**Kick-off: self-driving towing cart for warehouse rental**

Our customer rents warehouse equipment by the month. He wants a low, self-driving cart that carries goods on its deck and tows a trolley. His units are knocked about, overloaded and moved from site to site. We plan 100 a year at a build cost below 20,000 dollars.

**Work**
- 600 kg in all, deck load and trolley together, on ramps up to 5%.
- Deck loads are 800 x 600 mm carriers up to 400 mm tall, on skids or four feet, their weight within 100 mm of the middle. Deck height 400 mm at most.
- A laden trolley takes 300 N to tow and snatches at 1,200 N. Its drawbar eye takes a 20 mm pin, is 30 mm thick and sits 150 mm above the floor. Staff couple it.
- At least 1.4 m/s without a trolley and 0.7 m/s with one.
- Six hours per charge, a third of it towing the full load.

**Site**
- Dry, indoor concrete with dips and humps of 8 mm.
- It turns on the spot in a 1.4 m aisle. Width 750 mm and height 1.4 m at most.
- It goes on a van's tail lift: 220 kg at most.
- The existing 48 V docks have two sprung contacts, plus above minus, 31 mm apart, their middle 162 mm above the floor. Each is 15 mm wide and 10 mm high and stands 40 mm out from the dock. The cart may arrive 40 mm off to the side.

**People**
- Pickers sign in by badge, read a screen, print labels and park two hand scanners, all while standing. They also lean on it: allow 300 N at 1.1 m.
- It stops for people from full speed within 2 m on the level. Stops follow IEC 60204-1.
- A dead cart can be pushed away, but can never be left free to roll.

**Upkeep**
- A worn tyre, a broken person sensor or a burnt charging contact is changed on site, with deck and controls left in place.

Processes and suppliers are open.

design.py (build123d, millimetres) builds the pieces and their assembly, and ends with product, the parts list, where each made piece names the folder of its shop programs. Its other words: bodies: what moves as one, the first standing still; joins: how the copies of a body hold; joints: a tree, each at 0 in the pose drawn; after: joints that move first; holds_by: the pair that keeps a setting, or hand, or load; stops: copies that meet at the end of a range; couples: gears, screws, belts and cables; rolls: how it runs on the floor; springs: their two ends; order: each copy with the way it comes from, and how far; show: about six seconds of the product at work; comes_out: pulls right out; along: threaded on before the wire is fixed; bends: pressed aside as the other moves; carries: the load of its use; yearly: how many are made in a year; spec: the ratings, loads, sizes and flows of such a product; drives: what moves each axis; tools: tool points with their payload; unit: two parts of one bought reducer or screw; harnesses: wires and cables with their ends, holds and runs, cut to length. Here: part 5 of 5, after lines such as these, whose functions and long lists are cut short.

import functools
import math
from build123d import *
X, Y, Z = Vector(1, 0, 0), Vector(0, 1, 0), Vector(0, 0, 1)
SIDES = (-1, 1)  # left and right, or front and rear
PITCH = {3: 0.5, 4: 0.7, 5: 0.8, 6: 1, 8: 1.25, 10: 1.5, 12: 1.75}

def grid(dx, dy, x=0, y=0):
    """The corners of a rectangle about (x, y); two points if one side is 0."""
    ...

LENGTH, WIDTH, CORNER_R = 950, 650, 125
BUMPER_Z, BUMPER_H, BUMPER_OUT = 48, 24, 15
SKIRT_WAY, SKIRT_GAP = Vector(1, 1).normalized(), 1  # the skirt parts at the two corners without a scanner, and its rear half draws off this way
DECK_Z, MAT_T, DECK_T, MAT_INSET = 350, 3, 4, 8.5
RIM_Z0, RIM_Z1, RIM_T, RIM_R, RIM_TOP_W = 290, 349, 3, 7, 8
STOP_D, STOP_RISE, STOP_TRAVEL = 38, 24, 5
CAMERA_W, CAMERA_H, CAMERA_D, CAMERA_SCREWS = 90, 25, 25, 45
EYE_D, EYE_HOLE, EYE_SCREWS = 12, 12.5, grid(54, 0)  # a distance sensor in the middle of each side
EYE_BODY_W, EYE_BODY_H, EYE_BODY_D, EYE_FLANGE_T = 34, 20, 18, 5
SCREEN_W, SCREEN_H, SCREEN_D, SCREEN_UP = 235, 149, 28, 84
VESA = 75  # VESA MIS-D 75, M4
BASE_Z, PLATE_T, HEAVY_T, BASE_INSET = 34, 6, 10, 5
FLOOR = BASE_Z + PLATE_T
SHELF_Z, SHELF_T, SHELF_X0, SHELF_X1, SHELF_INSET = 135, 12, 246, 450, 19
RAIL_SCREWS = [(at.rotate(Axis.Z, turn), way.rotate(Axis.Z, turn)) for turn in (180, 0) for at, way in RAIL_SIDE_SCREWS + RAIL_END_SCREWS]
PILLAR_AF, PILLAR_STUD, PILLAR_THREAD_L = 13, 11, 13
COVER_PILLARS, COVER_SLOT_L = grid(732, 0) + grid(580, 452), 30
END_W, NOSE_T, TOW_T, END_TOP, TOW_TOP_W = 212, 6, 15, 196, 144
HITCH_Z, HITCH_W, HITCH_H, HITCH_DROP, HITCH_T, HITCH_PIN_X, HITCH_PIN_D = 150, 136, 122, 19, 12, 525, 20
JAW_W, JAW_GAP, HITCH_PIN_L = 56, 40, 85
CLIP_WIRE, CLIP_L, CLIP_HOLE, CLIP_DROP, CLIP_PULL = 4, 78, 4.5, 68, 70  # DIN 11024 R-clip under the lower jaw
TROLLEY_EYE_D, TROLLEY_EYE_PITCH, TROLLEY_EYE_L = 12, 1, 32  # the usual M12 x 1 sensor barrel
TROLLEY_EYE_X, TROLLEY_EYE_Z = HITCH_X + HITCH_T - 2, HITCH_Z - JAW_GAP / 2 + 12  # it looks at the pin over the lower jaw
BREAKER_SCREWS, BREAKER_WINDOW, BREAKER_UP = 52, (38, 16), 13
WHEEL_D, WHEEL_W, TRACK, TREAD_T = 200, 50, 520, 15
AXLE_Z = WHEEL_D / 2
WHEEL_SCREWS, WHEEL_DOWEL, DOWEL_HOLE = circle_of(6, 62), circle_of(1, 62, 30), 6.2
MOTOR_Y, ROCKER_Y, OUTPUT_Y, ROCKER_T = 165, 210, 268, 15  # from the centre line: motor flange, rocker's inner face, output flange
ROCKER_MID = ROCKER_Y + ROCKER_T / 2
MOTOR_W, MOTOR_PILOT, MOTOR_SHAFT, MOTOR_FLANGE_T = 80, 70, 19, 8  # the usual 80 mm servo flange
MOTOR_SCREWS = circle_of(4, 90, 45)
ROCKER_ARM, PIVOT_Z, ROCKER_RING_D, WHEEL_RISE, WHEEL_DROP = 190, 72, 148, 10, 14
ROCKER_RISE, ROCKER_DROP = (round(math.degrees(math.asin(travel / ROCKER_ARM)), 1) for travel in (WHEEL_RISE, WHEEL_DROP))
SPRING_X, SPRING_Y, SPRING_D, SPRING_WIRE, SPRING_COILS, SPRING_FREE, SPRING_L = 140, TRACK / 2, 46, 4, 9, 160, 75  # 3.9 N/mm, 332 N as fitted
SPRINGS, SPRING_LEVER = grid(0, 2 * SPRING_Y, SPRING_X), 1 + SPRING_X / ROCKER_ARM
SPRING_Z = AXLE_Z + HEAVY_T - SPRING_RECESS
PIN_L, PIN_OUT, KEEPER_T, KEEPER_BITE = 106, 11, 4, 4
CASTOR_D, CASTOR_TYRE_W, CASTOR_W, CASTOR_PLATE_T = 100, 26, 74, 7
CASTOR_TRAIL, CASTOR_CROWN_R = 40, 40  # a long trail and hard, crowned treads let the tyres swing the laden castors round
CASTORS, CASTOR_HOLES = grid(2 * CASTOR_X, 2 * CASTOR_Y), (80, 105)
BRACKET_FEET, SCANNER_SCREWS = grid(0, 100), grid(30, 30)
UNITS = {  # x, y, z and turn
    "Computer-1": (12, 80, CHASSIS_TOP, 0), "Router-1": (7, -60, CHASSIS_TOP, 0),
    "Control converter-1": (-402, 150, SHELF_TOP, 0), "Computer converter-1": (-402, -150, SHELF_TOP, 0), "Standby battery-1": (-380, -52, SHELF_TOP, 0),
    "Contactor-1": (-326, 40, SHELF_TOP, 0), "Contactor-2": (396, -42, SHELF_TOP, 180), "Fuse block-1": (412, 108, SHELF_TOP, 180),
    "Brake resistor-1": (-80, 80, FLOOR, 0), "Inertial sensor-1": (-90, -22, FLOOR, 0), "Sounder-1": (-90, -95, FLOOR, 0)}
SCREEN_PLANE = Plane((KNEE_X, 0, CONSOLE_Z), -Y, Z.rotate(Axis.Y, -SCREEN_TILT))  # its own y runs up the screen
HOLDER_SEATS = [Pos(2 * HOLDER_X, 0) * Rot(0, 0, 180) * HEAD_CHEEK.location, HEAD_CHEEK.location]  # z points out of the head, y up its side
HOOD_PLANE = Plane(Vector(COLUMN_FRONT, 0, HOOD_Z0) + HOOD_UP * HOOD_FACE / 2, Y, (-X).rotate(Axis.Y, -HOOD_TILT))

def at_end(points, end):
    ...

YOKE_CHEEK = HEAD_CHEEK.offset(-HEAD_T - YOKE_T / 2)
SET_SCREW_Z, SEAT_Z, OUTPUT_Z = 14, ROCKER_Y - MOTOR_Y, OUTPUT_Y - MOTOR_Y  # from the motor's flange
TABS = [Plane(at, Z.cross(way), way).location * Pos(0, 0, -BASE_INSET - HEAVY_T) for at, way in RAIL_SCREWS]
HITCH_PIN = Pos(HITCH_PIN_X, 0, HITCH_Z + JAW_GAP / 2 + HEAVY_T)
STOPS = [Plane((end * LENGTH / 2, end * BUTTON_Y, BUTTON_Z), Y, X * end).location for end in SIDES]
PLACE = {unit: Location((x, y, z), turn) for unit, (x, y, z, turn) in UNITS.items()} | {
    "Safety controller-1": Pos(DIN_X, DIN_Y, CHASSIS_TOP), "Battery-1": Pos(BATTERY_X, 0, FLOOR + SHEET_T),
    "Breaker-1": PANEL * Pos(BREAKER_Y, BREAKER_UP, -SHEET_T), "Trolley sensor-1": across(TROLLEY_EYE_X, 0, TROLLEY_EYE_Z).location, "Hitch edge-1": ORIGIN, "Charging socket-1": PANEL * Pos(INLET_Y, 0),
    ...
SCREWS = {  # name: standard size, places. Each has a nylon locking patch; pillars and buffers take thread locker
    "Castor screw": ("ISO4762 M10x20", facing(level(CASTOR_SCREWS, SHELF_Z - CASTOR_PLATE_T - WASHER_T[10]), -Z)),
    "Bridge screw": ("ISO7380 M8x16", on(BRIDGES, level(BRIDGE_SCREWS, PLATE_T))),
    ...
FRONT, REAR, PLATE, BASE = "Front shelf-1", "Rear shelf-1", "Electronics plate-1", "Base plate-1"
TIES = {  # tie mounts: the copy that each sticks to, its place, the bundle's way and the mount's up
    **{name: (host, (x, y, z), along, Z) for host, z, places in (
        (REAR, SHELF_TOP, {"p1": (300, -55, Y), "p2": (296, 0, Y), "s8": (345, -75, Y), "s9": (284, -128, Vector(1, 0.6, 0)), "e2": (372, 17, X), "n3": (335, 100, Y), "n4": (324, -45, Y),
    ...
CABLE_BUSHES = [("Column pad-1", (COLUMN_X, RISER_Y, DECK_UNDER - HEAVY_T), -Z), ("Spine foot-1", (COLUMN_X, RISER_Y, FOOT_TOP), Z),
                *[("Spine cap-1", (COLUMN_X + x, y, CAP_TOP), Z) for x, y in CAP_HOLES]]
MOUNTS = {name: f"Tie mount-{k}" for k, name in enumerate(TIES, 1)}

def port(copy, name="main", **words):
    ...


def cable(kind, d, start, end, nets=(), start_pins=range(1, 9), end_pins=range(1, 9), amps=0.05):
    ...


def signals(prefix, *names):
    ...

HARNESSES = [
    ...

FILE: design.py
    {"name": "Card reader", "after": "Pan screw-1", "ends": {"reader": port("Card reader-1"), "screen": port("Screen-1", "card")}, "runs": [["screen", 250, [-280, -66, 1089], [-312, -62, 1072], [-315, -46, 1022], [-308, -34, 1075], "reader"]],
     "cables": [cable("4x0.14 cable", 3, "screen", "reader", signals("Card reader", "5 V", "0 V", "out", "in"), amps=0.2)]}]  # its loop lets the lid be laid aside


# ---------------------------------------------------------------- Pieces, joins and order
def copies(name, last, first=1):
    return [f"{name}-{k}" for k in range(first, last + 1)]


def share(name, count, k):
    """The k-th set of count copies."""
    return copies(name, k * count, (k - 1) * count + 1)


def each(k, *names):
    return [f"{name}-{k}" for name in names]


def made(material, finish, *names):
    return {name: {"folder": name.lower().replace(" ", "_"), "material": material, "finish": finish} for name in names}


def bought(name, material, finish, grams, threads=()):
    return {"bought": name, "material": material, "finish": finish, "grams": grams} | ({"threads": threads} if threads else {})


def threads(points, d, z0, z1, male=False, pitch=0):
    return [{"male": male, "d": d, "pitch": pitch or PITCH[d], "from": [x, y, z0], "to": [x, y, z1]} for x, y in points]


def put(names, way=Z, travel=300, **words):
    return {"put": [names] if isinstance(names, str) else names} | (words or {"from": way, "travel": travel})


def group(name, first, *steps):
    return {"group": name, "steps": [{"put": [first]}, *steps]}


def fasten(name, last=0, first=1):
    """The step that drives a set of parallel screws."""
    size, places = SCREWS[name]
    return put(copies(name, last or len(places), first), Plane(places[first - 1]).z_dir, int(size.split("x")[1]) + 5)


WHITE, GREY, BLACK = "#e9e9ec paint", "#b3b3b8 paint", "#232326 paint"
MOTOR = "brushless servo motor, 80 mm flange, 48 V 750 W, 2.4 N m at 3000 rpm, with 24 V 3.2 N m brake and SIL 2 encoder with two separate outputs, 2500 lines and sine-cosine"
GEARBOX = "planetary wheel gearbox 20:1, two stages, 130 N m, with taper roller output bearings and lip seal"
CASTOR = "twin-wheel swivel castor, 100 crowned polyurethane 95 Shore A, 40 trail, holes 105 x 80, 135 high, 300 kg"
STOP = "low-profile emergency stop 22 mm, 38 mm head, twist release, 3 NC, 24 V 3 A"
POWER_BUTTON, RESET_BUTTON = "metal push button 22 mm, latching, lit 24 V, with plug", "metal push button 16 mm, momentary, 24 V 2 A"
INLET = "charging socket M24, two poles 60 V 40 A and four pilot pins, with dust cap"
RELEASE = "key switch 16 mm, spring return, 1 NO and 1 NC, 24 V 3 A"
TROLLEY_EYE = "ultrasonic reflex barrier M12 x 1, 20 to 150 mm, two complementary outputs, 24 V 0.5 W"
CENTRE = [(0, 0)]
PIECES = {
    **made("mild steel S235", BLACK, "Base plate", "Front bulkhead", "Rear bulkhead", "Sill", "Web", "Cheek", "Nose plate", "Tow plate", "Skirt tab", "Front shelf", "Rear shelf", "Post",
           "Spring guide", "Bridge", "Wheel arch", "Hitch plate", "Hitch jaw", "Hitch bow", "Rocker plate", "Pivot boss"),
    **made("mild steel S235", "zinc steel", "Keeper"), **made("structural steel S355", BLACK, "Spring seat"), **made("rubber NBR", "black rubber", "Tab shim", "Bump ring"),
    **made("spring steel", "blackened steel", "Rocker spring"),
    **made("mild steel S235", GREY, "Deck plate", "Runner", "Post pad", "Deck rib", "Column pad", "Deck hatch", "Hatch rib", "Hatch pad",
           "Spine", "Spine foot", "Spine cap", "Spine lug", "Spine pad", "Tail pad"),
    **made("steel C45", "steel", "Pivot pin"), **made("steel C45", "zinc steel", "Hitch pin"),
    **made("ductile iron", BLACK, "Wheel hub"),
    **made("rubber", "black rubber", "Tyre"),  # millable polyurethane, 92 Shore A, pressed and cured on the hub
    **made("steel DC01", "zinc steel", "Battery tray", "Battery strap"), **made("steel DC01", BLACK, "Scanner bracket", "Service panel"),
    **made("steel DC01", WHITE, "Front shell", "Rear shell", "Fuse cover"), **made("steel DC01", GREY, "Console lid"),
    **made("structural steel S355", "zinc steel", "Yoke"), **made("structural steel S355", WHITE, "Console pan"), **made("foam", "black rubber", "Battery pad", "Fuse gasket"),
    **made("aluminium 5052-H32", "aluminium", "Electronics plate"), **made("aluminium 6061-T6", "aluminium", "Plate pillar", "Cover pillar", "Spring cap"),
    **made("aluminium 6063-T6", "aluminium", "Bumper rail"), **made("aluminium 6063-T6", WHITE, "Front rim", "Rear rim"),
    **made("ABS", WHITE, "Skirt", "Rear skirt", "Slot cover", "Head", "Console", "Holder"),
    **made("PA12", WHITE, "Collar"), **made("PA12", GREY, "Fascia", "Camera hood", "Camera mount", "Holder block"),
    **made("rubber NBR", "#404043 rubber", "Mat", "Mat strip"), **made("phenolic laminate", "#94787a plastic", "Charging block"), **made("copper", "copper", "Charging bar", "Lug bush"),
    **made("FR4", "green", "Vehicle board"),
    "Motor housing": bought(MOTOR, "aluminium", "black paint", 650), "Motor stator": bought(MOTOR, "steel", "copper", 1100), "Motor rotor": bought(MOTOR, "steel", "steel", 850),
    "Motor bearing": bought(MOTOR, "steel", "steel", 70), "Motor brake": bought(MOTOR, "steel", "dark grey paint", 700), "Motor encoder": bought(MOTOR, "PA6", "black plastic", 120),
    "Gearbox housing": bought(GEARBOX, "steel", "blackened steel", 2600, threads(MOTOR_SCREWS, 6, 0, 15)),
    "Gearbox sun": bought(GEARBOX, "steel", "steel", 280, [{"male": False, "d": 6, "pitch": PITCH[6], "from": [-20, 0, SET_SCREW_Z], "to": [-MOTOR_SHAFT / 2, 0, SET_SCREW_Z]}]),
    "Gearbox carrier": bought(GEARBOX, "steel", "steel", 1500, threads(WHEEL_SCREWS, 8, OUTPUT_Z, OUTPUT_Z - 14.5)),
    "Bearing cone": bought(GEARBOX, "steel", "steel", 180), "Bearing cup": bought(GEARBOX, "steel", "steel", 100), "Output seal": bought(GEARBOX, "rubber NBR", "black rubber", 25),
    "Castor plate": bought(CASTOR, "steel", "zinc steel", 900), "Castor fork": bought(CASTOR, "steel", "zinc steel", 950), "Castor wheel": bought(CASTOR, "polyurethane on iron", "dark grey plastic", 1150),
    "Bush": bought("flanged composite bush 20 x 23 x 11.5, flange 30", "mild steel strip with sintered bronze and PTFE lining", "tin-plated steel", 12),
    "Buffer": bought("rubber stop buffer 40 x 10, one stud M8, cut to 6 long", "rubber NR", "black rubber", 35, threads(CENTRE, 8, 0, -PLATE_T, male=True)),
    "Battery": bought("lithium iron phosphate battery 48 V 30 Ah, steel case, with BMS protection, thermistors, precharged contactor, wake on charge and CAN", "steel", "#2c5aa0 paint", 18000),
    "Standby battery": bought("NiMH standby battery 24 V 0.4 Ah, cased, with 24 V trickle charger and 2 A fuse", "ABS", "black plastic", 210),
    "Servo drive": bought("servo drive 48 V, 20 A rated, 60 A peak, CANopen, safe torque off, chopper, and an isolated brake stage with its own 24 V supply and forced-release inputs", "aluminium", "dark grey paint", 480),
    "Computer": bought("fanless navigation computer 12 V 25 W, two Ethernet, USB 3, CAN", "aluminium", "aluminium", 900),
    "Router": bought("industrial Wi-Fi router with Ethernet switch, 24 V 5 W", "aluminium", "dark grey paint", 290),
    "Aerial": bought("self-adhesive dipole antenna 2.4 and 5 GHz, 100 x 20, with coax lead and RP-SMA plug", "ABS", "black plastic", 12),
    "Safety controller": bought("safety controller for DIN rail, PL d, with two encoder inputs, two two-pole 2 A outputs, a standstill relay, delayed outputs and field selection, 24 V 4 W", "PC", "yellow plastic", 320),
    "Control converter": bought("DC-DC converter 48 V to 24 V, 6 A", "aluminium", "aluminium", 300), "Computer converter": bought("DC-DC converter 48 V to 12 V, 5 A", "aluminium", "aluminium", 280),
    "Contactor": bought("sealed DC contactor 100 A, wide-range coil 24 V to 60 V, 3 W, mirror contact, M5 studs with nuts", "PA6", "black plastic", 150),
    "Fuse block": bought("fuse block 58 V with return bar; fuses 30, 30, 25, 25, 7.5 and 5 A", "PA6", "red plastic", 360),
    "Breaker": bought("panel circuit breaker 50 A 80 V DC, flat rocker", "PA6", "black plastic", 110, threads(grid(BREAKER_SCREWS, 0), 3, 0, -8)),
    "Charging socket": bought(INLET, "PA6", "black plastic", 35, threads(CENTRE, 24, 0, -16, True, 1)), "Socket nut": bought(INLET, "brass", "nickel", 9, threads(CENTRE, 24, 0, 4, pitch=1)),
    "Brake resistor": bought("aluminium-housed braking resistor 5 ohm", "aluminium", "aluminium", 160),
    "Inertial sensor": bought("six-axis inertial sensor, CAN, 24 V 0.5 W", "aluminium", "orange paint", 50), "Sounder": bought("warning sounder 24 V 1 W", "ABS", "black plastic", 30),
    "Earth strap": bought("antistatic drag strap, conductive rubber", "rubber", "black rubber", 8),
    "Scanner": bought("safety laser scanner 270 degrees, 25 m, four field sets by two input pairs, 24 V 4 W, Ethernet", "aluminium", "black plastic", 280, threads(SCANNER_SCREWS, 4, 0, 8)),
    "Safety edge": bought("pressure-sensitive safety edge 24 x 15, EPDM, made to length, 8.2 kilohm, M5 socket", "rubber EPDM", "black rubber", 330),
    "Hitch edge": bought("pressure-sensitive safety bumper 30 x 60, skinned foam, 8 mm to trip and 35 mm overtravel, curved to order, 8.2 kilohm, M5 socket", "foam", "black rubber", 130),
    "Trolley sensor": bought(TROLLEY_EYE, "brass", "nickel", 18, threads(CENTRE, TROLLEY_EYE_D, 0, -TROLLEY_EYE_L, True, TROLLEY_EYE_PITCH)),
    "Trolley sensor nut": bought(TROLLEY_EYE, "brass", "nickel", 4, threads(CENTRE, TROLLEY_EYE_D, 0, 4, pitch=TROLLEY_EYE_PITCH)),
    "Lug washer": bought("conical spring washer DIN 6796, 5.3 x 11 x 1.2", "spring steel", "zinc steel", 0.7),
    "Depth camera": bought("stereo depth camera 90 x 25 x 25, USB 3, 5 V 3 W", "aluminium", "#38383c paint", 75, threads(grid(CAMERA_SCREWS, 0), 3, -CAMERA_D, 4 - CAMERA_D)),
    "Side sensor": bought("single-point laser distance sensor, 8 m, flanged, serial, 5 V 0.5 W", "ABS", "black plastic", 15, threads(EYE_SCREWS, 4, -RIM_T, -RIM_T - EYE_FLANGE_T)),
    "Code reader": bought("barcode reader module, 14 mm barrel, 5 V 1 W", "ABS", "black plastic", 8), "Card reader": bought("RFID card reader for panels, 5 V 1 W", "ABS", "#78787b plastic", 90),
    "Printer": bought("kiosk label printer, 112 mm paper, 24 V, 2 A while printing", "ABS", "black plastic", 650),
    "Screen": bought("open-frame touch panel computer 10.1 inch, VESA 75, 24 V 12 W", "aluminium", "#3f3f42 plastic", 1050, threads(grid(VESA, VESA), 4, -SCREEN_D, 8 - SCREEN_D)),
    "Stop body": bought(STOP, "PA6", "#e6d9a8 plastic", 14, threads(CENTRE, 22, 0, -13, True, 1.5)), "Stop head": bought(STOP, "PA6", "#c8380e plastic", 12),
    "Stop nut": bought(STOP, "PA6", "grey plastic", 4, threads(CENTRE, 22, 0, 6, pitch=1.5)), "Stop contacts": bought(STOP, "PA6", "grey plastic", 28),
    "Power button": bought(POWER_BUTTON, "stainless steel 304", "stainless steel", 34, threads(CENTRE, 22, 0, -14, True, 1)),
    "Power button nut": bought(POWER_BUTTON, "brass", "nickel", 5, threads(CENTRE, 22, 0, 3, pitch=1)),
    "Reset button": bought(RESET_BUTTON, "stainless steel 304", "stainless steel", 16, threads(CENTRE, 16, 0, -14, True, 1)),
    "Reset button nut": bought(RESET_BUTTON, "brass", "nickel", 3, threads(CENTRE, 16, 0, 3, pitch=1)),
    "Release switch": bought(RELEASE, "stainless steel 304", "stainless steel", 18, threads(CENTRE, 16, 0, -14, True, 1)),
    "Release switch nut": bought(RELEASE, "brass", "nickel", 3, threads(CENTRE, 16, 0, 3, pitch=1)), "Socket cap": bought(INLET, "rubber EPDM", "black rubber", 4),
    "DIN rail": bought("top-hat rail EN 60715, 35 x 7.5, punched, cut to 96", "steel", "zinc steel", 32),
    "Hitch clip": bought("R-clip 4 mm, for 16 to 20 mm pin, DIN11024, zinc-plated", "spring steel", "zinc steel", 18) | {"flexible": True},
    "Rivet nut": bought("blind rivet nut M4, flat head, sheet 0.5-3, steel", "steel", "zinc steel", 1.4, threads(CENTRE, 4, -4.2, -8.7)) | {"set": True},
    "Cable bush": bought("ribbed push-in cable bush for a 28 hole, bore 24", "LDPE", "black plastic", 2),
    "Edge trim": bought("adhesive-lined edging strip for 3 mm sheet, cut to 136", "PVC", "black plastic", 2),
    "Tie mount": bought("self-adhesive cable tie mount 19 x 19", "PA6", "white plastic", 1),
    "Printer standoff": bought("hexagon standoff M4 x 40, female at both ends", "brass", "nickel", 10, threads(CENTRE, 4, 0, 12) + threads(CENTRE, 4, 40, 28)),
    "Shell stud": {"bought": "STUD M4x18", "finish": WHITE}, "Lid stud": {"bought": "STUD M4x10", "finish": GREY},  # zinc plated; pressed in flush, then coated with their sheet
    **{name: {"bought": size} for name, size in (
        ("Bar nut", "ISO4032 M5"), ("Shell nut", "ISO10511 M4"), ("Lid nut", "ISO10511 M4"), ("Holder nut", "DIN1587 M4"), ("Clinch nut", "CLINCH M4"),
        ("Castor washer", "ISO7089 M10"), ("Cap washer", "ISO7089 M10"), ("Deck washer", "ISO7089 M10"),
        ("Foot washer", "ISO7089 M8"), ("Shell washer", "ISO7089 M4"), ("Holder washer", "ISO7089 M4"), ("Yoke stud", "STUD M4x10"),
        ("Board standoff", "STANDOFF M3x12"), ("Console standoff", "STANDOFF M3x30"), ("Bezel standoff", "STANDOFF M3x28"), ("Magnet", "MAGNET 6x3"))},
    **{name: {"bought": size, "finish": "zinc steel"} for name, (size, _) in SCREWS.items()},
    **{name: {"bought": SCREWS[name][0], "finish": "blackened steel"} for name in ("Terminal screw", "Bar screw", "Block screw")}}  # black nickel, which conducts
for piece, planned in {
        "Cover pillar": threads(CENTRE, 6, -2, -PILLAR_STUD, male=True), "Tow plate": threads([(0, TROLLEY_EYE_Z - FLOOR)], TROLLEY_EYE_D, 0, TOW_T, pitch=TROLLEY_EYE_PITCH),
        "Front shelf": threads(at_end(COVER_PILLARS, -1), 6, 0, SHELF_T), "Rear shelf": threads(at_end(COVER_PILLARS, 1), 6, 0, SHELF_T)}.items():
    PIECES[piece]["threads"] = planned

HANDS = list(zip((1, 2), ("left", "right"), SIDES))
CORNERS = list(zip((1, 2, 3, 4), ("front left", "front right", "rear left", "rear right"), CASTORS))
ENDS = [(k, *plates, share("Web", 2, k), share("Post", 2, k)) for k, plates in ((1, ("Front bulkhead-1", FRONT, "Nose plate-1")), (2, ("Rear bulkhead-1", REAR, "Tow plate-1")))]
WELDS = [  # MAG fillets, stitched on the deck plate
    *[(part, BASE) for part in [*copies("Sill", 4), *copies("Cheek", 4), *copies("Spring guide", 2), *copies("Skirt tab", len(TABS))]], *[(cheek, "Front bulkhead-1") for cheek in copies("Cheek", 4)],
    *[(part, host) for k, bulkhead, shelf, end_plate, webs, posts in ENDS
      for host, parts in ((BASE, [bulkhead, end_plate, *webs]), (bulkhead, share("Sill", 2, k) + webs), (end_plate, webs), (shelf, [bulkhead, end_plate, *webs, *posts])) for part in parts],
    *[(pad, f"Runner-{1 + k % 2}") for k, pad in enumerate(copies("Post pad", 4))],
    *[(part, f"Rocker plate-{k}") for k in (1, 2) for part in each(k, "Pivot boss", "Spring seat")], *[(part, "Hitch plate-1") for part in [*copies("Hitch jaw", 2), "Hitch bow-1"]],
    *[(part, "Deck plate-1") for part in ["Column pad-1", *copies("Runner", 2), *copies("Deck rib", 2)]], ("Column pad-1", "Deck rib-1"),
    *[(part, runner) for part in ["Column pad-1", *copies("Deck rib", 2)] for runner in copies("Runner", 2)],
    *[each(k, "Hatch pad", "Deck rib") for k in (1, 2)], *[(rib, "Deck hatch-1") for rib in copies("Hatch rib", 2)],
    *[(part, "Spine-1") for part in ["Spine foot-1", "Spine cap-1", "Tail pad-1", *copies("Spine lug", 4), *copies("Spine pad", 2)]]]
PRESSED = [
    *[(bush, f"Pivot boss-{k}") for k in (1, 2) for bush in share("Bush", 2, k)],  # sold 0.05 over their seat and drawn as pressed in
    *[(f"Cable bush-{k}", host) for k, (host, _, _) in enumerate(CABLE_BUSHES, 1)], ("Socket cap-1", "Charging socket-1"),
    *[(part, host) for name, count, host in (("Board standoff", 6, PLATE), ("Shell stud", 4, "Front shell-1"), ("Clinch nut", 4, "Yoke-1"), ("Yoke stud", 4, "Yoke-1"),
                                             ("Console standoff", 4, "Console pan-1"), ("Bezel standoff", 2, "Console pan-1"), ("Lid stud", 2, "Console lid-1")) for part in copies(name, count)]]
SNAPPED = [("Safety controller-1", "DIN rail-1"), *[each(k, *pair) for k in (1, 2) for pair in (("Stop contacts", "Stop body"), ("Safety edge", "Bumper rail"))]]
GLUED = [("Mat strip-1", "Deck plate-1"), ("Battery pad-1", "Battery strap-1"), ("Fuse gasket-1", "Fuse cover-1"), ("Edge trim-1", "Console pan-1"),
         ("Hitch edge-1", "Hitch bow-1"), *[each(k, "Bump ring", "Spring cap") for k in (1, 2)], *[each(k, "Tab shim", "Skirt tab") for k in range(1, len(TABS) + 1)],
         ("Collar-1", "Front shell-1"), ("Collar-2", "Rear shell-1"), ("Camera hood-1", "Front shell-1"), ("Code reader-1", "Camera hood-1"), ("Fascia-1", "Head-1"),
         *[(magnet, "Console-1") for magnet in copies("Magnet", 4)], *[(aerial, "Slot cover-1") for aerial in copies("Aerial", 2)],
         *[(MOUNTS[name], tie[0]) for name, tie in TIES.items()]]


def mounts(letters):
    return [copy for name, copy in MOUNTS.items() if name.startswith(letters)]


def drive_steps(k, hand, side):
    """One drive is built on the bench, lowered into its clevis and over its spring guide, and pinned; wheel and bridge go on from the side."""
    out = Y * side
    gearbox = [*each(k, "Gearbox housing", "Gearbox sun", "Gearbox carrier", "Output seal"), *share("Bearing cone", 2, k), *share("Bearing cup", 2, k)]
    motor = [*each(k, "Motor housing", "Motor stator", "Motor rotor", "Motor brake", "Motor encoder"), *share("Motor bearing", 2, k)]
    return [group(f"{hand} wheel", f"Wheel hub-{k}", put(f"Tyre-{k}", in_place="poured")),
            group(f"{hand} drive", f"Rocker plate-{k}", put(f"Pivot boss-{k}", out, 80), put(f"Spring seat-{k}", Z, 30), put(f"Bush-{2 * k - 1}", -out, 20), put(f"Bush-{2 * k}", out, 20),
                  put(gearbox, -out, 90), fasten("Gearbox screw", 6 * k, 6 * k - 5), put(motor, -out, 50), fasten("Motor screw", 4 * k, 4 * k - 3), put(f"Hub screw-{k}", path=[X * -60, Z * 150])),
            put(f"@{hand} drive"), put(f"Pivot pin-{k}", -out, PIN_L), put(f"Keeper-{k}", Z, 60), fasten("Keeper screw", 2 * k, 2 * k - 1),
            group(f"{hand} cap", f"Spring cap-{k}", put(f"Bump ring-{k}", -Z, 20)),
            put(f"Rocker spring-{k}"), put(f"@{hand} cap"), put(f"Cap washer-{k}", Z, 5), fasten("Spring screw", k, k), put(f"Wheel arch-{k}"),
            put(f"@{hand} wheel", out, 120), fasten("Wheel screw", 6 * k, 6 * k - 5), put(f"Bridge-{k}", out, 40), fasten("Bridge screw", 8 * k, 8 * k - 7)]


def stop_steps(k):
    out = Plane(STOPS[k - 1]).z_dir
    return [put(each(k, "Stop body", "Stop head"), out, 30), put(f"Stop nut-{k}", path=[out * -18, Z * -70]), put(f"Stop contacts-{k}", path=[out * -8, Z * -70])]


def holder_steps(k):
    out = Plane(HOLDER_SEATS[k - 1]).z_dir
    mouth = [out * 40, Plane(HOLDER_SEATS[k - 1]).y_dir * 150]
    return [put(share("Holder washer", 2, k), -out, 20), fasten("Holder screw", 2 * k, 2 * k - 1), put(f"Holder block-{k}", out, 40), put(f"Holder-{k}", out, 20),
            put(share("Holder washer", 2, k + 2), path=mouth), put(share("Holder nut", 2, k), path=mouth)]


def swivels(angle):
    return {f"{corner} swivel": angle for _, corner, _ in CORNERS}


ORDER = [
    {"put": [BASE]}, put(["Front bulkhead-1", "Rear bulkhead-1"]), put(copies("Web", 4) + copies("Cheek", 4)), put(["Nose plate-1", "Tow plate-1"]),
    put(copies("Skirt tab", len(TABS)) + copies("Spring guide", 2)), put(copies("Sill", 4)), put([FRONT, REAR]), put(copies("Post", 4)),
    put("Earth strap-1", -Z, 20), fasten("Earth screw"), put("Trolley sensor-1", X, 45), put("Trolley sensor nut-1", path=[X * -15, Z * 40]),
    put(copies("Buffer", 2), Z, 15), put(copies("Servo drive", 2), X, 40), fasten("Servo screw"),
    *[step for hand in HANDS for step in drive_steps(*hand)],
    *[put(each(k, "Castor plate", "Castor fork", "Castor wheel"), -Z, 140) for k, _, _ in CORNERS], put(copies("Castor washer", 16), -Z, 5), fasten("Castor screw"),
    group("charging plate", "Charging block-1", put(copies("Charging bar", 2), -X, 20), fasten("Terminal screw"), fasten("Bar screw"),
          put(copies("Lug bush", 2), X, 30), put(copies("Lug washer", 2), X, 20), put(copies("Bar nut", 4), X, 20)),
    put("@charging plate", -X, 40), fasten("Block screw"),
    *[step for k, end in ((1, "front"), (2, "rear"))
      for step in (group(f"{end} scanner", f"Scanner bracket-{k}", put(f"Scanner-{k}"), fasten("Scanner screw", 4 * k, 4 * k - 3)), put(f"@{end} scanner"))],
    put("Service panel-1"), fasten("Bracket screw"),
    put("Breaker-1", -X, 20), fasten("Breaker screw"), put(["Charging socket-1", "Socket cap-1"], X, 45), put("Socket nut-1", -X, 40),
    put(copies("Plate pillar", 4)), fasten("Pillar screw"), put(list(UNITS)[2:]), fasten("Unit screw", first=5), put(MOUNTS["b1"], X, 20), put(mounts(("b2", "b3", "m"))),
    group("electronics plate", PLATE, put(copies("Board standoff", 6), -Z, 20), put(["DIN rail-1", "Computer-1", "Router-1"]), fasten("DIN rail screw"), fasten("Unit screw", 4),
          put("Safety controller-1"), put(MOUNTS["v1"], -Z, 20)),
    put("@electronics plate"), fasten("Plate screw"), put("Vehicle board-1"), fasten("Board screw"),
    put("Battery tray-1"), put("Battery-1"), group("strap", "Battery strap-1", put("Battery pad-1", -Z)), put("@strap"), fasten("Battery screw"),
    put(mounts(("p", "s", "a", "e", "n"))), put(copies("Cover pillar", 6)),
    *[put(copies("Tab shim", k + 1, k), RAIL_SCREWS[k][1], 10) for k in range(1, len(RAIL_SCREWS), 2)],
    group("fuse cover", "Fuse cover-1", put("Fuse gasket-1", -Z, 10)), group("rear skirt", "Rear skirt-1", put(copies("Rivet nut", 2), Z, 15), put("@fuse cover", Z, 15), fasten("Fuse screw")),
    put("Skirt-1", -SKIRT_WAY, 700), put("@rear skirt", SKIRT_WAY, 700), put("Slot cover-1"), fasten("Cover screw"),
    *[put(f"Aerial-{k}", path=[Y * -side * 20, Z * 100]) for k, _, side in HANDS], put("Bumper rail-1", -X, 500), put("Bumper rail-2", X, 500),
    *[fasten("Bumper screw", k + 1, k) for k in range(1, len(RAIL_SCREWS), 2)], put("Safety edge-1", -X, 500), put("Safety edge-2", X, 500),
    group("hitch", "Hitch plate-1", put([*copies("Hitch jaw", 2), "Hitch bow-1"], X, 30), put("Hitch edge-1", X, 110)),
    put("@hitch", X, 40), fasten("Hitch screw"), put("Hitch pin-1", Z, 100), put("Hitch clip-1", Y, CLIP_PULL),
    group("rim camera", "Camera mount-1", put("Depth camera-1", -Z, 40), fasten("Camera screw", 2)),
    group("spine", "Spine-1", put("Spine foot-1", -Z, 20), put("Spine cap-1"), put(copies("Spine lug", 4), -X, 30), put([*copies("Spine pad", 2), "Tail pad-1"], X, 30),
          put(copies("Cable bush", 4, 2), Z, 20)),
    group("front shell", "Front shell-1", put(copies("Shell stud", 4), -X, 25)),
    group("hood", "Camera hood-1", put("Depth camera-2", HOOD_PLANE.z_dir, 40), fasten("Camera screw", 4, 3), put("Code reader-1", -X, 30)),
    group("yoke", "Yoke-1", put(copies("Clinch nut", 4), -Z, 5), put(copies("Yoke stud", 4), -Z, 15), put(copies("Printer standoff", 4), Z, 20)),
    group("pan", "Console pan-1", put(copies("Console standoff", 4), -Z, 35), put(copies("Bezel standoff", 2), -SCREEN_PLANE.z_dir, 35),
          put("Edge trim-1", path=[X * -15, Y * 7, Z * 30]), put("Screen-1", SCREEN_PLANE.z_dir, 30), fasten("Screen screw")),
    group("console", "Console-1", put(copies("Magnet", 4), Z, 10),
          *[put(copy, Plane(PLACE[f"{name}-1"]).z_dir * way, 35) for name in ("Reset button", "Release switch") for copy, way in ((f"{name}-1", 1), (f"{name} nut-1", -1))]),
    group("lid", "Console lid-1", put(copies("Lid stud", 2), Z, 15), put("Card reader-1", -Z, 20), put(copies("Lid nut", 2), -Z, 15)),
    group("deck", "Deck plate-1", put(copies("Runner", 2), -Z), put(copies("Deck rib", 2), -Z), put(["Column pad-1", *copies("Hatch pad", 2), *copies("Post pad", 4)], -Z),
          put("Cable bush-1", -Z, 20),
          put("Front rim-1", -Z, 80), put("Rear rim-1", -Z, 80), fasten("Rim screw"), *stop_steps(1), *stop_steps(2), put("Power button-1", -X, 40), put("Power button nut-1", X, 32),
          put("@rim camera", path=[[12, 0, 0], [0, 0, -60]]), fasten("Mount screw"),
          *[step for k, _, side in HANDS for step in (put(f"Side sensor-{k}", Y * -side, 20), fasten("Sensor screw", 2 * k, 2 * k - 1))],
          put("Mat strip-1"), put("@spine"), put(copies("Foot washer", 6), Z, 5), fasten("Foot screw"),
          put(mounts("c"), Y, 20), put("@front shell", -X, 60), put(copies("Shell washer", 4), X, 15), put(copies("Shell nut", 4), X, 15), put("@hood", -X, 50),
          put("Head-1"), put("@yoke"), fasten("Yoke screw"), *holder_steps(1), *holder_steps(2), fasten("Tail screw"),
          put(MOUNTS["y1"], -YOKE_CHEEK.z_dir, 20), put("Fascia-1", -X, 30),
          put("Printer-1", path=[[16, 0, 0], [0, 0, 150]]), fasten("Printer screw"), put("@pan"), fasten("Pan screw"), put(mounts("d"), -Z, 30),
          put("Rear shell-1", X, LENGTH), fasten("Shell screw"),
          put("@console", SCREEN_PLANE.z_dir, 80), fasten("Console screw"), put("@lid", Z, 40)),
    put("@deck"), put(copies("Deck washer", 4), Z, 40), fasten("Deck screw"), group("hatch", "Deck hatch-1", put(copies("Hatch rib", 2), -Z)), put("@hatch", Z, 100), fasten("Hatch screw"),
    put("Mat-1", path=[Z * 20, X * 100, Z * 200, X * LENGTH]), put("Collar-1", -X, 100), put("Collar-2", X, LENGTH)]

product = {
    "name": "Towing autonomous mobile cart, 600 kg",
    "yearly": 100,
    "pieces": PIECES,
    "bodies": {
        "chassis": [BASE],
        **{f"{hand} rocker": [*each(k, "Rocker plate", "Pivot boss", "Spring seat", "Gearbox housing", "Output seal", "Motor housing", "Motor stator", "Motor brake", "Motor encoder"),
                              *share("Bush", 2, k), *share("Bearing cup", 2, k), *share("Motor bearing", 2, k), *share("Gearbox screw", 6, k), *share("Motor screw", 4, k)] for k, hand, _ in HANDS},
        **{f"{hand} wheel": [*each(k, "Wheel hub", "Tyre", "Gearbox carrier"), *share("Bearing cone", 2, k), *share("Wheel screw", 6, k)] for k, hand, _ in HANDS},
        **{f"{hand} rotor": each(k, "Motor rotor", "Gearbox sun", "Hub screw") for k, hand, _ in HANDS},
        **{f"{corner} fork": [f"Castor fork-{k}"] for k, corner, _ in CORNERS},
        **{f"{corner} castor": [f"Castor wheel-{k}"] for k, corner, _ in CORNERS},
        "hitch pin": ["Hitch pin-1"], "hitch clip": ["Hitch clip-1"], "front stop": ["Stop head-1"], "rear stop": ["Stop head-2"]},
    "joins": [*[[*pair, "weld"] for pair in WELDS], *[[*pair, "press"] for pair in PRESSED], *[[*pair, "glue"] for pair in GLUED],
              *[[*each(k, "Tyre", "Wheel hub"), "overmould"] for k in (1, 2)], *[[*pair, "snap"] for pair in SNAPPED], *[[rivet, "Rear skirt-1", "stake"] for rivet in copies("Rivet nut", 2)],
              *[["Mat-1", plate, "rests"] for plate in ("Deck plate-1", "Deck hatch-1")],
              *[["Console lid-1", magnet, "magnet"] for magnet in copies("Magnet", 4)]],
    "joints": [
        *[{"name": f"{hand} rocker", "type": "hinge", "on": "chassis", "moves": f"{hand} rocker", "at": [-ROCKER_ARM, side * ROCKER_MID, PIVOT_Z], "axis": [0, -1, 0],
           "range": [-ROCKER_DROP, ROCKER_RISE]} for _, hand, side in HANDS],
        *[{"name": f"{hand} {part}", "type": "hinge", "on": f"{hand} rocker", "moves": f"{hand} {part}", "at": [0, side * y, AXLE_Z], "axis": [0, -1, 0]}
          for _, hand, side in HANDS for part, y in (("wheel", TRACK / 2), ("rotor", MOTOR_Y))],
        *[{"name": f"{corner} swivel", "type": "hinge", "on": "chassis", "moves": f"{corner} fork", "at": [x, y, SHELF_Z], "axis": [0, 0, 1]} for _, corner, (x, y) in CORNERS],
        *[{"name": f"{corner} castor", "type": "hinge", "on": f"{corner} fork", "moves": f"{corner} castor", "at": [x + CASTOR_TRAIL, y, CASTOR_D / 2], "axis": [0, -1, 0]} for _, corner, (x, y) in CORNERS],
        {"name": "hitch pin", "type": "slide", "on": "chassis", "moves": "hitch pin", "at": [HITCH_PIN_X, 0, HITCH_Z], "axis": [0, 0, 1], "range": [0, HITCH_PIN_L + 5],
         "comes_out": True, "holds_by": "hand", "after": {"hitch clip": CLIP_PULL}},  # it also turns in its holes
        {"name": "hitch clip", "type": "slide", "on": "hitch pin", "moves": "hitch clip", "at": HITCH_PIN.position - Z * CLIP_DROP, "axis": [0, 1, 0], "range": [0, CLIP_PULL],
         "comes_out": True, "holds_by": ["Hitch clip-1", "Hitch pin-1"]},
        *[{"name": name, "type": "slide", "on": "chassis", "moves": name, "at": place.position, "axis": -Plane(place).z_dir, "range": [0, STOP_TRAVEL]}
          for name, place in zip(("front stop", "rear stop"), STOPS)]],  # a stop's head latches in, and a twist lets it out

    "springs": [{"copy": f"Rocker spring-{k}", "from": ["chassis", [*p, SPRING_Z + SPRING_L]], "to": [f"{hand} rocker", [*p, SPRING_Z]]} for (k, hand, _), p in zip(HANDS, SPRINGS)],
    "stops": [*[{"joint": f"{hand} rocker", "at": angle, "between": each(k, *pair)}
                for k, hand, _ in HANDS for angle, pair in ((-ROCKER_DROP, ("Rocker plate", "Buffer")), (ROCKER_RISE, ("Spring seat", "Bump ring")))],
              {"joint": "hitch pin", "at": 0, "between": ["Hitch pin-1", "Hitch jaw-2"]}],
    "bends": [["Hitch clip-1", "Hitch pin-1"]],
    "couples": [{"follows": f"{hand} rotor", "drive": f"{hand} wheel", "ratio": 20, "between": each(k, "Gearbox sun", "Gearbox carrier"), "unit": True} for k, hand, _ in HANDS],
    # 2.4 N m x 20 x 0.9 rated; 3000 rpm / 20 is 900 degrees a second, 1.57 m/s
    "drives": [{"joint": f"{hand} wheel", "by": each(k, "Motor stator", "Motor rotor"), "rated": 43, "peak": 120, "speed": 900, "brake": True} for k, hand, _ in HANDS],
    "rolls": {"along": [-1, 0, 0], "wheels": [*[[f"{hand} wheel", f"Tyre-{k}"] for k, hand, _ in HANDS], *[[f"{corner} castor", f"Castor wheel-{k}"] for k, corner, _ in CORNERS]]},
    "tools": [{"on": "Mat-1", "at": [0, 0, DECK_Z], "payload_kg": 600}],
    "carries": [{"on": ["Mat-1"], "newtons": 5890}],
    "harnesses": HARNESSES,
    "order": ORDER,
    "show": [
        {"move": {"hitch clip": CLIP_PULL}, "seconds": 0.3}, {"move": {"hitch pin": HITCH_PIN_L - HEAVY_T}, "seconds": 0.4}, {"move": {"roll": -300, **swivels(180)}, "seconds": 1.3},
        {"move": {"hitch pin": 0}, "seconds": 0.4}, {"move": {"hitch clip": 0}, "seconds": 0.3},
        {"move": {"roll": 100, **swivels(0)}, "seconds": 1.4}, {"move": {"roll": 800}, "seconds": 1.8}, {"move": {"front stop": STOP_TRAVEL}, "seconds": 0.3}],
    "spec": {"size": [None, WIDTH + 2 * BUMPER_OUT, 1240],
             "grams": 200000,
             "volts": 48, "run_hours": 6,
             "loads": [{"on": "Hitch pin-1", "newtons": 1200, "way": [1, 0, 0], "at": [HITCH_PIN_X, 0, HITCH_Z]}]}}  # the snatch of a 600 kg trolley, which takes 300 N to tow
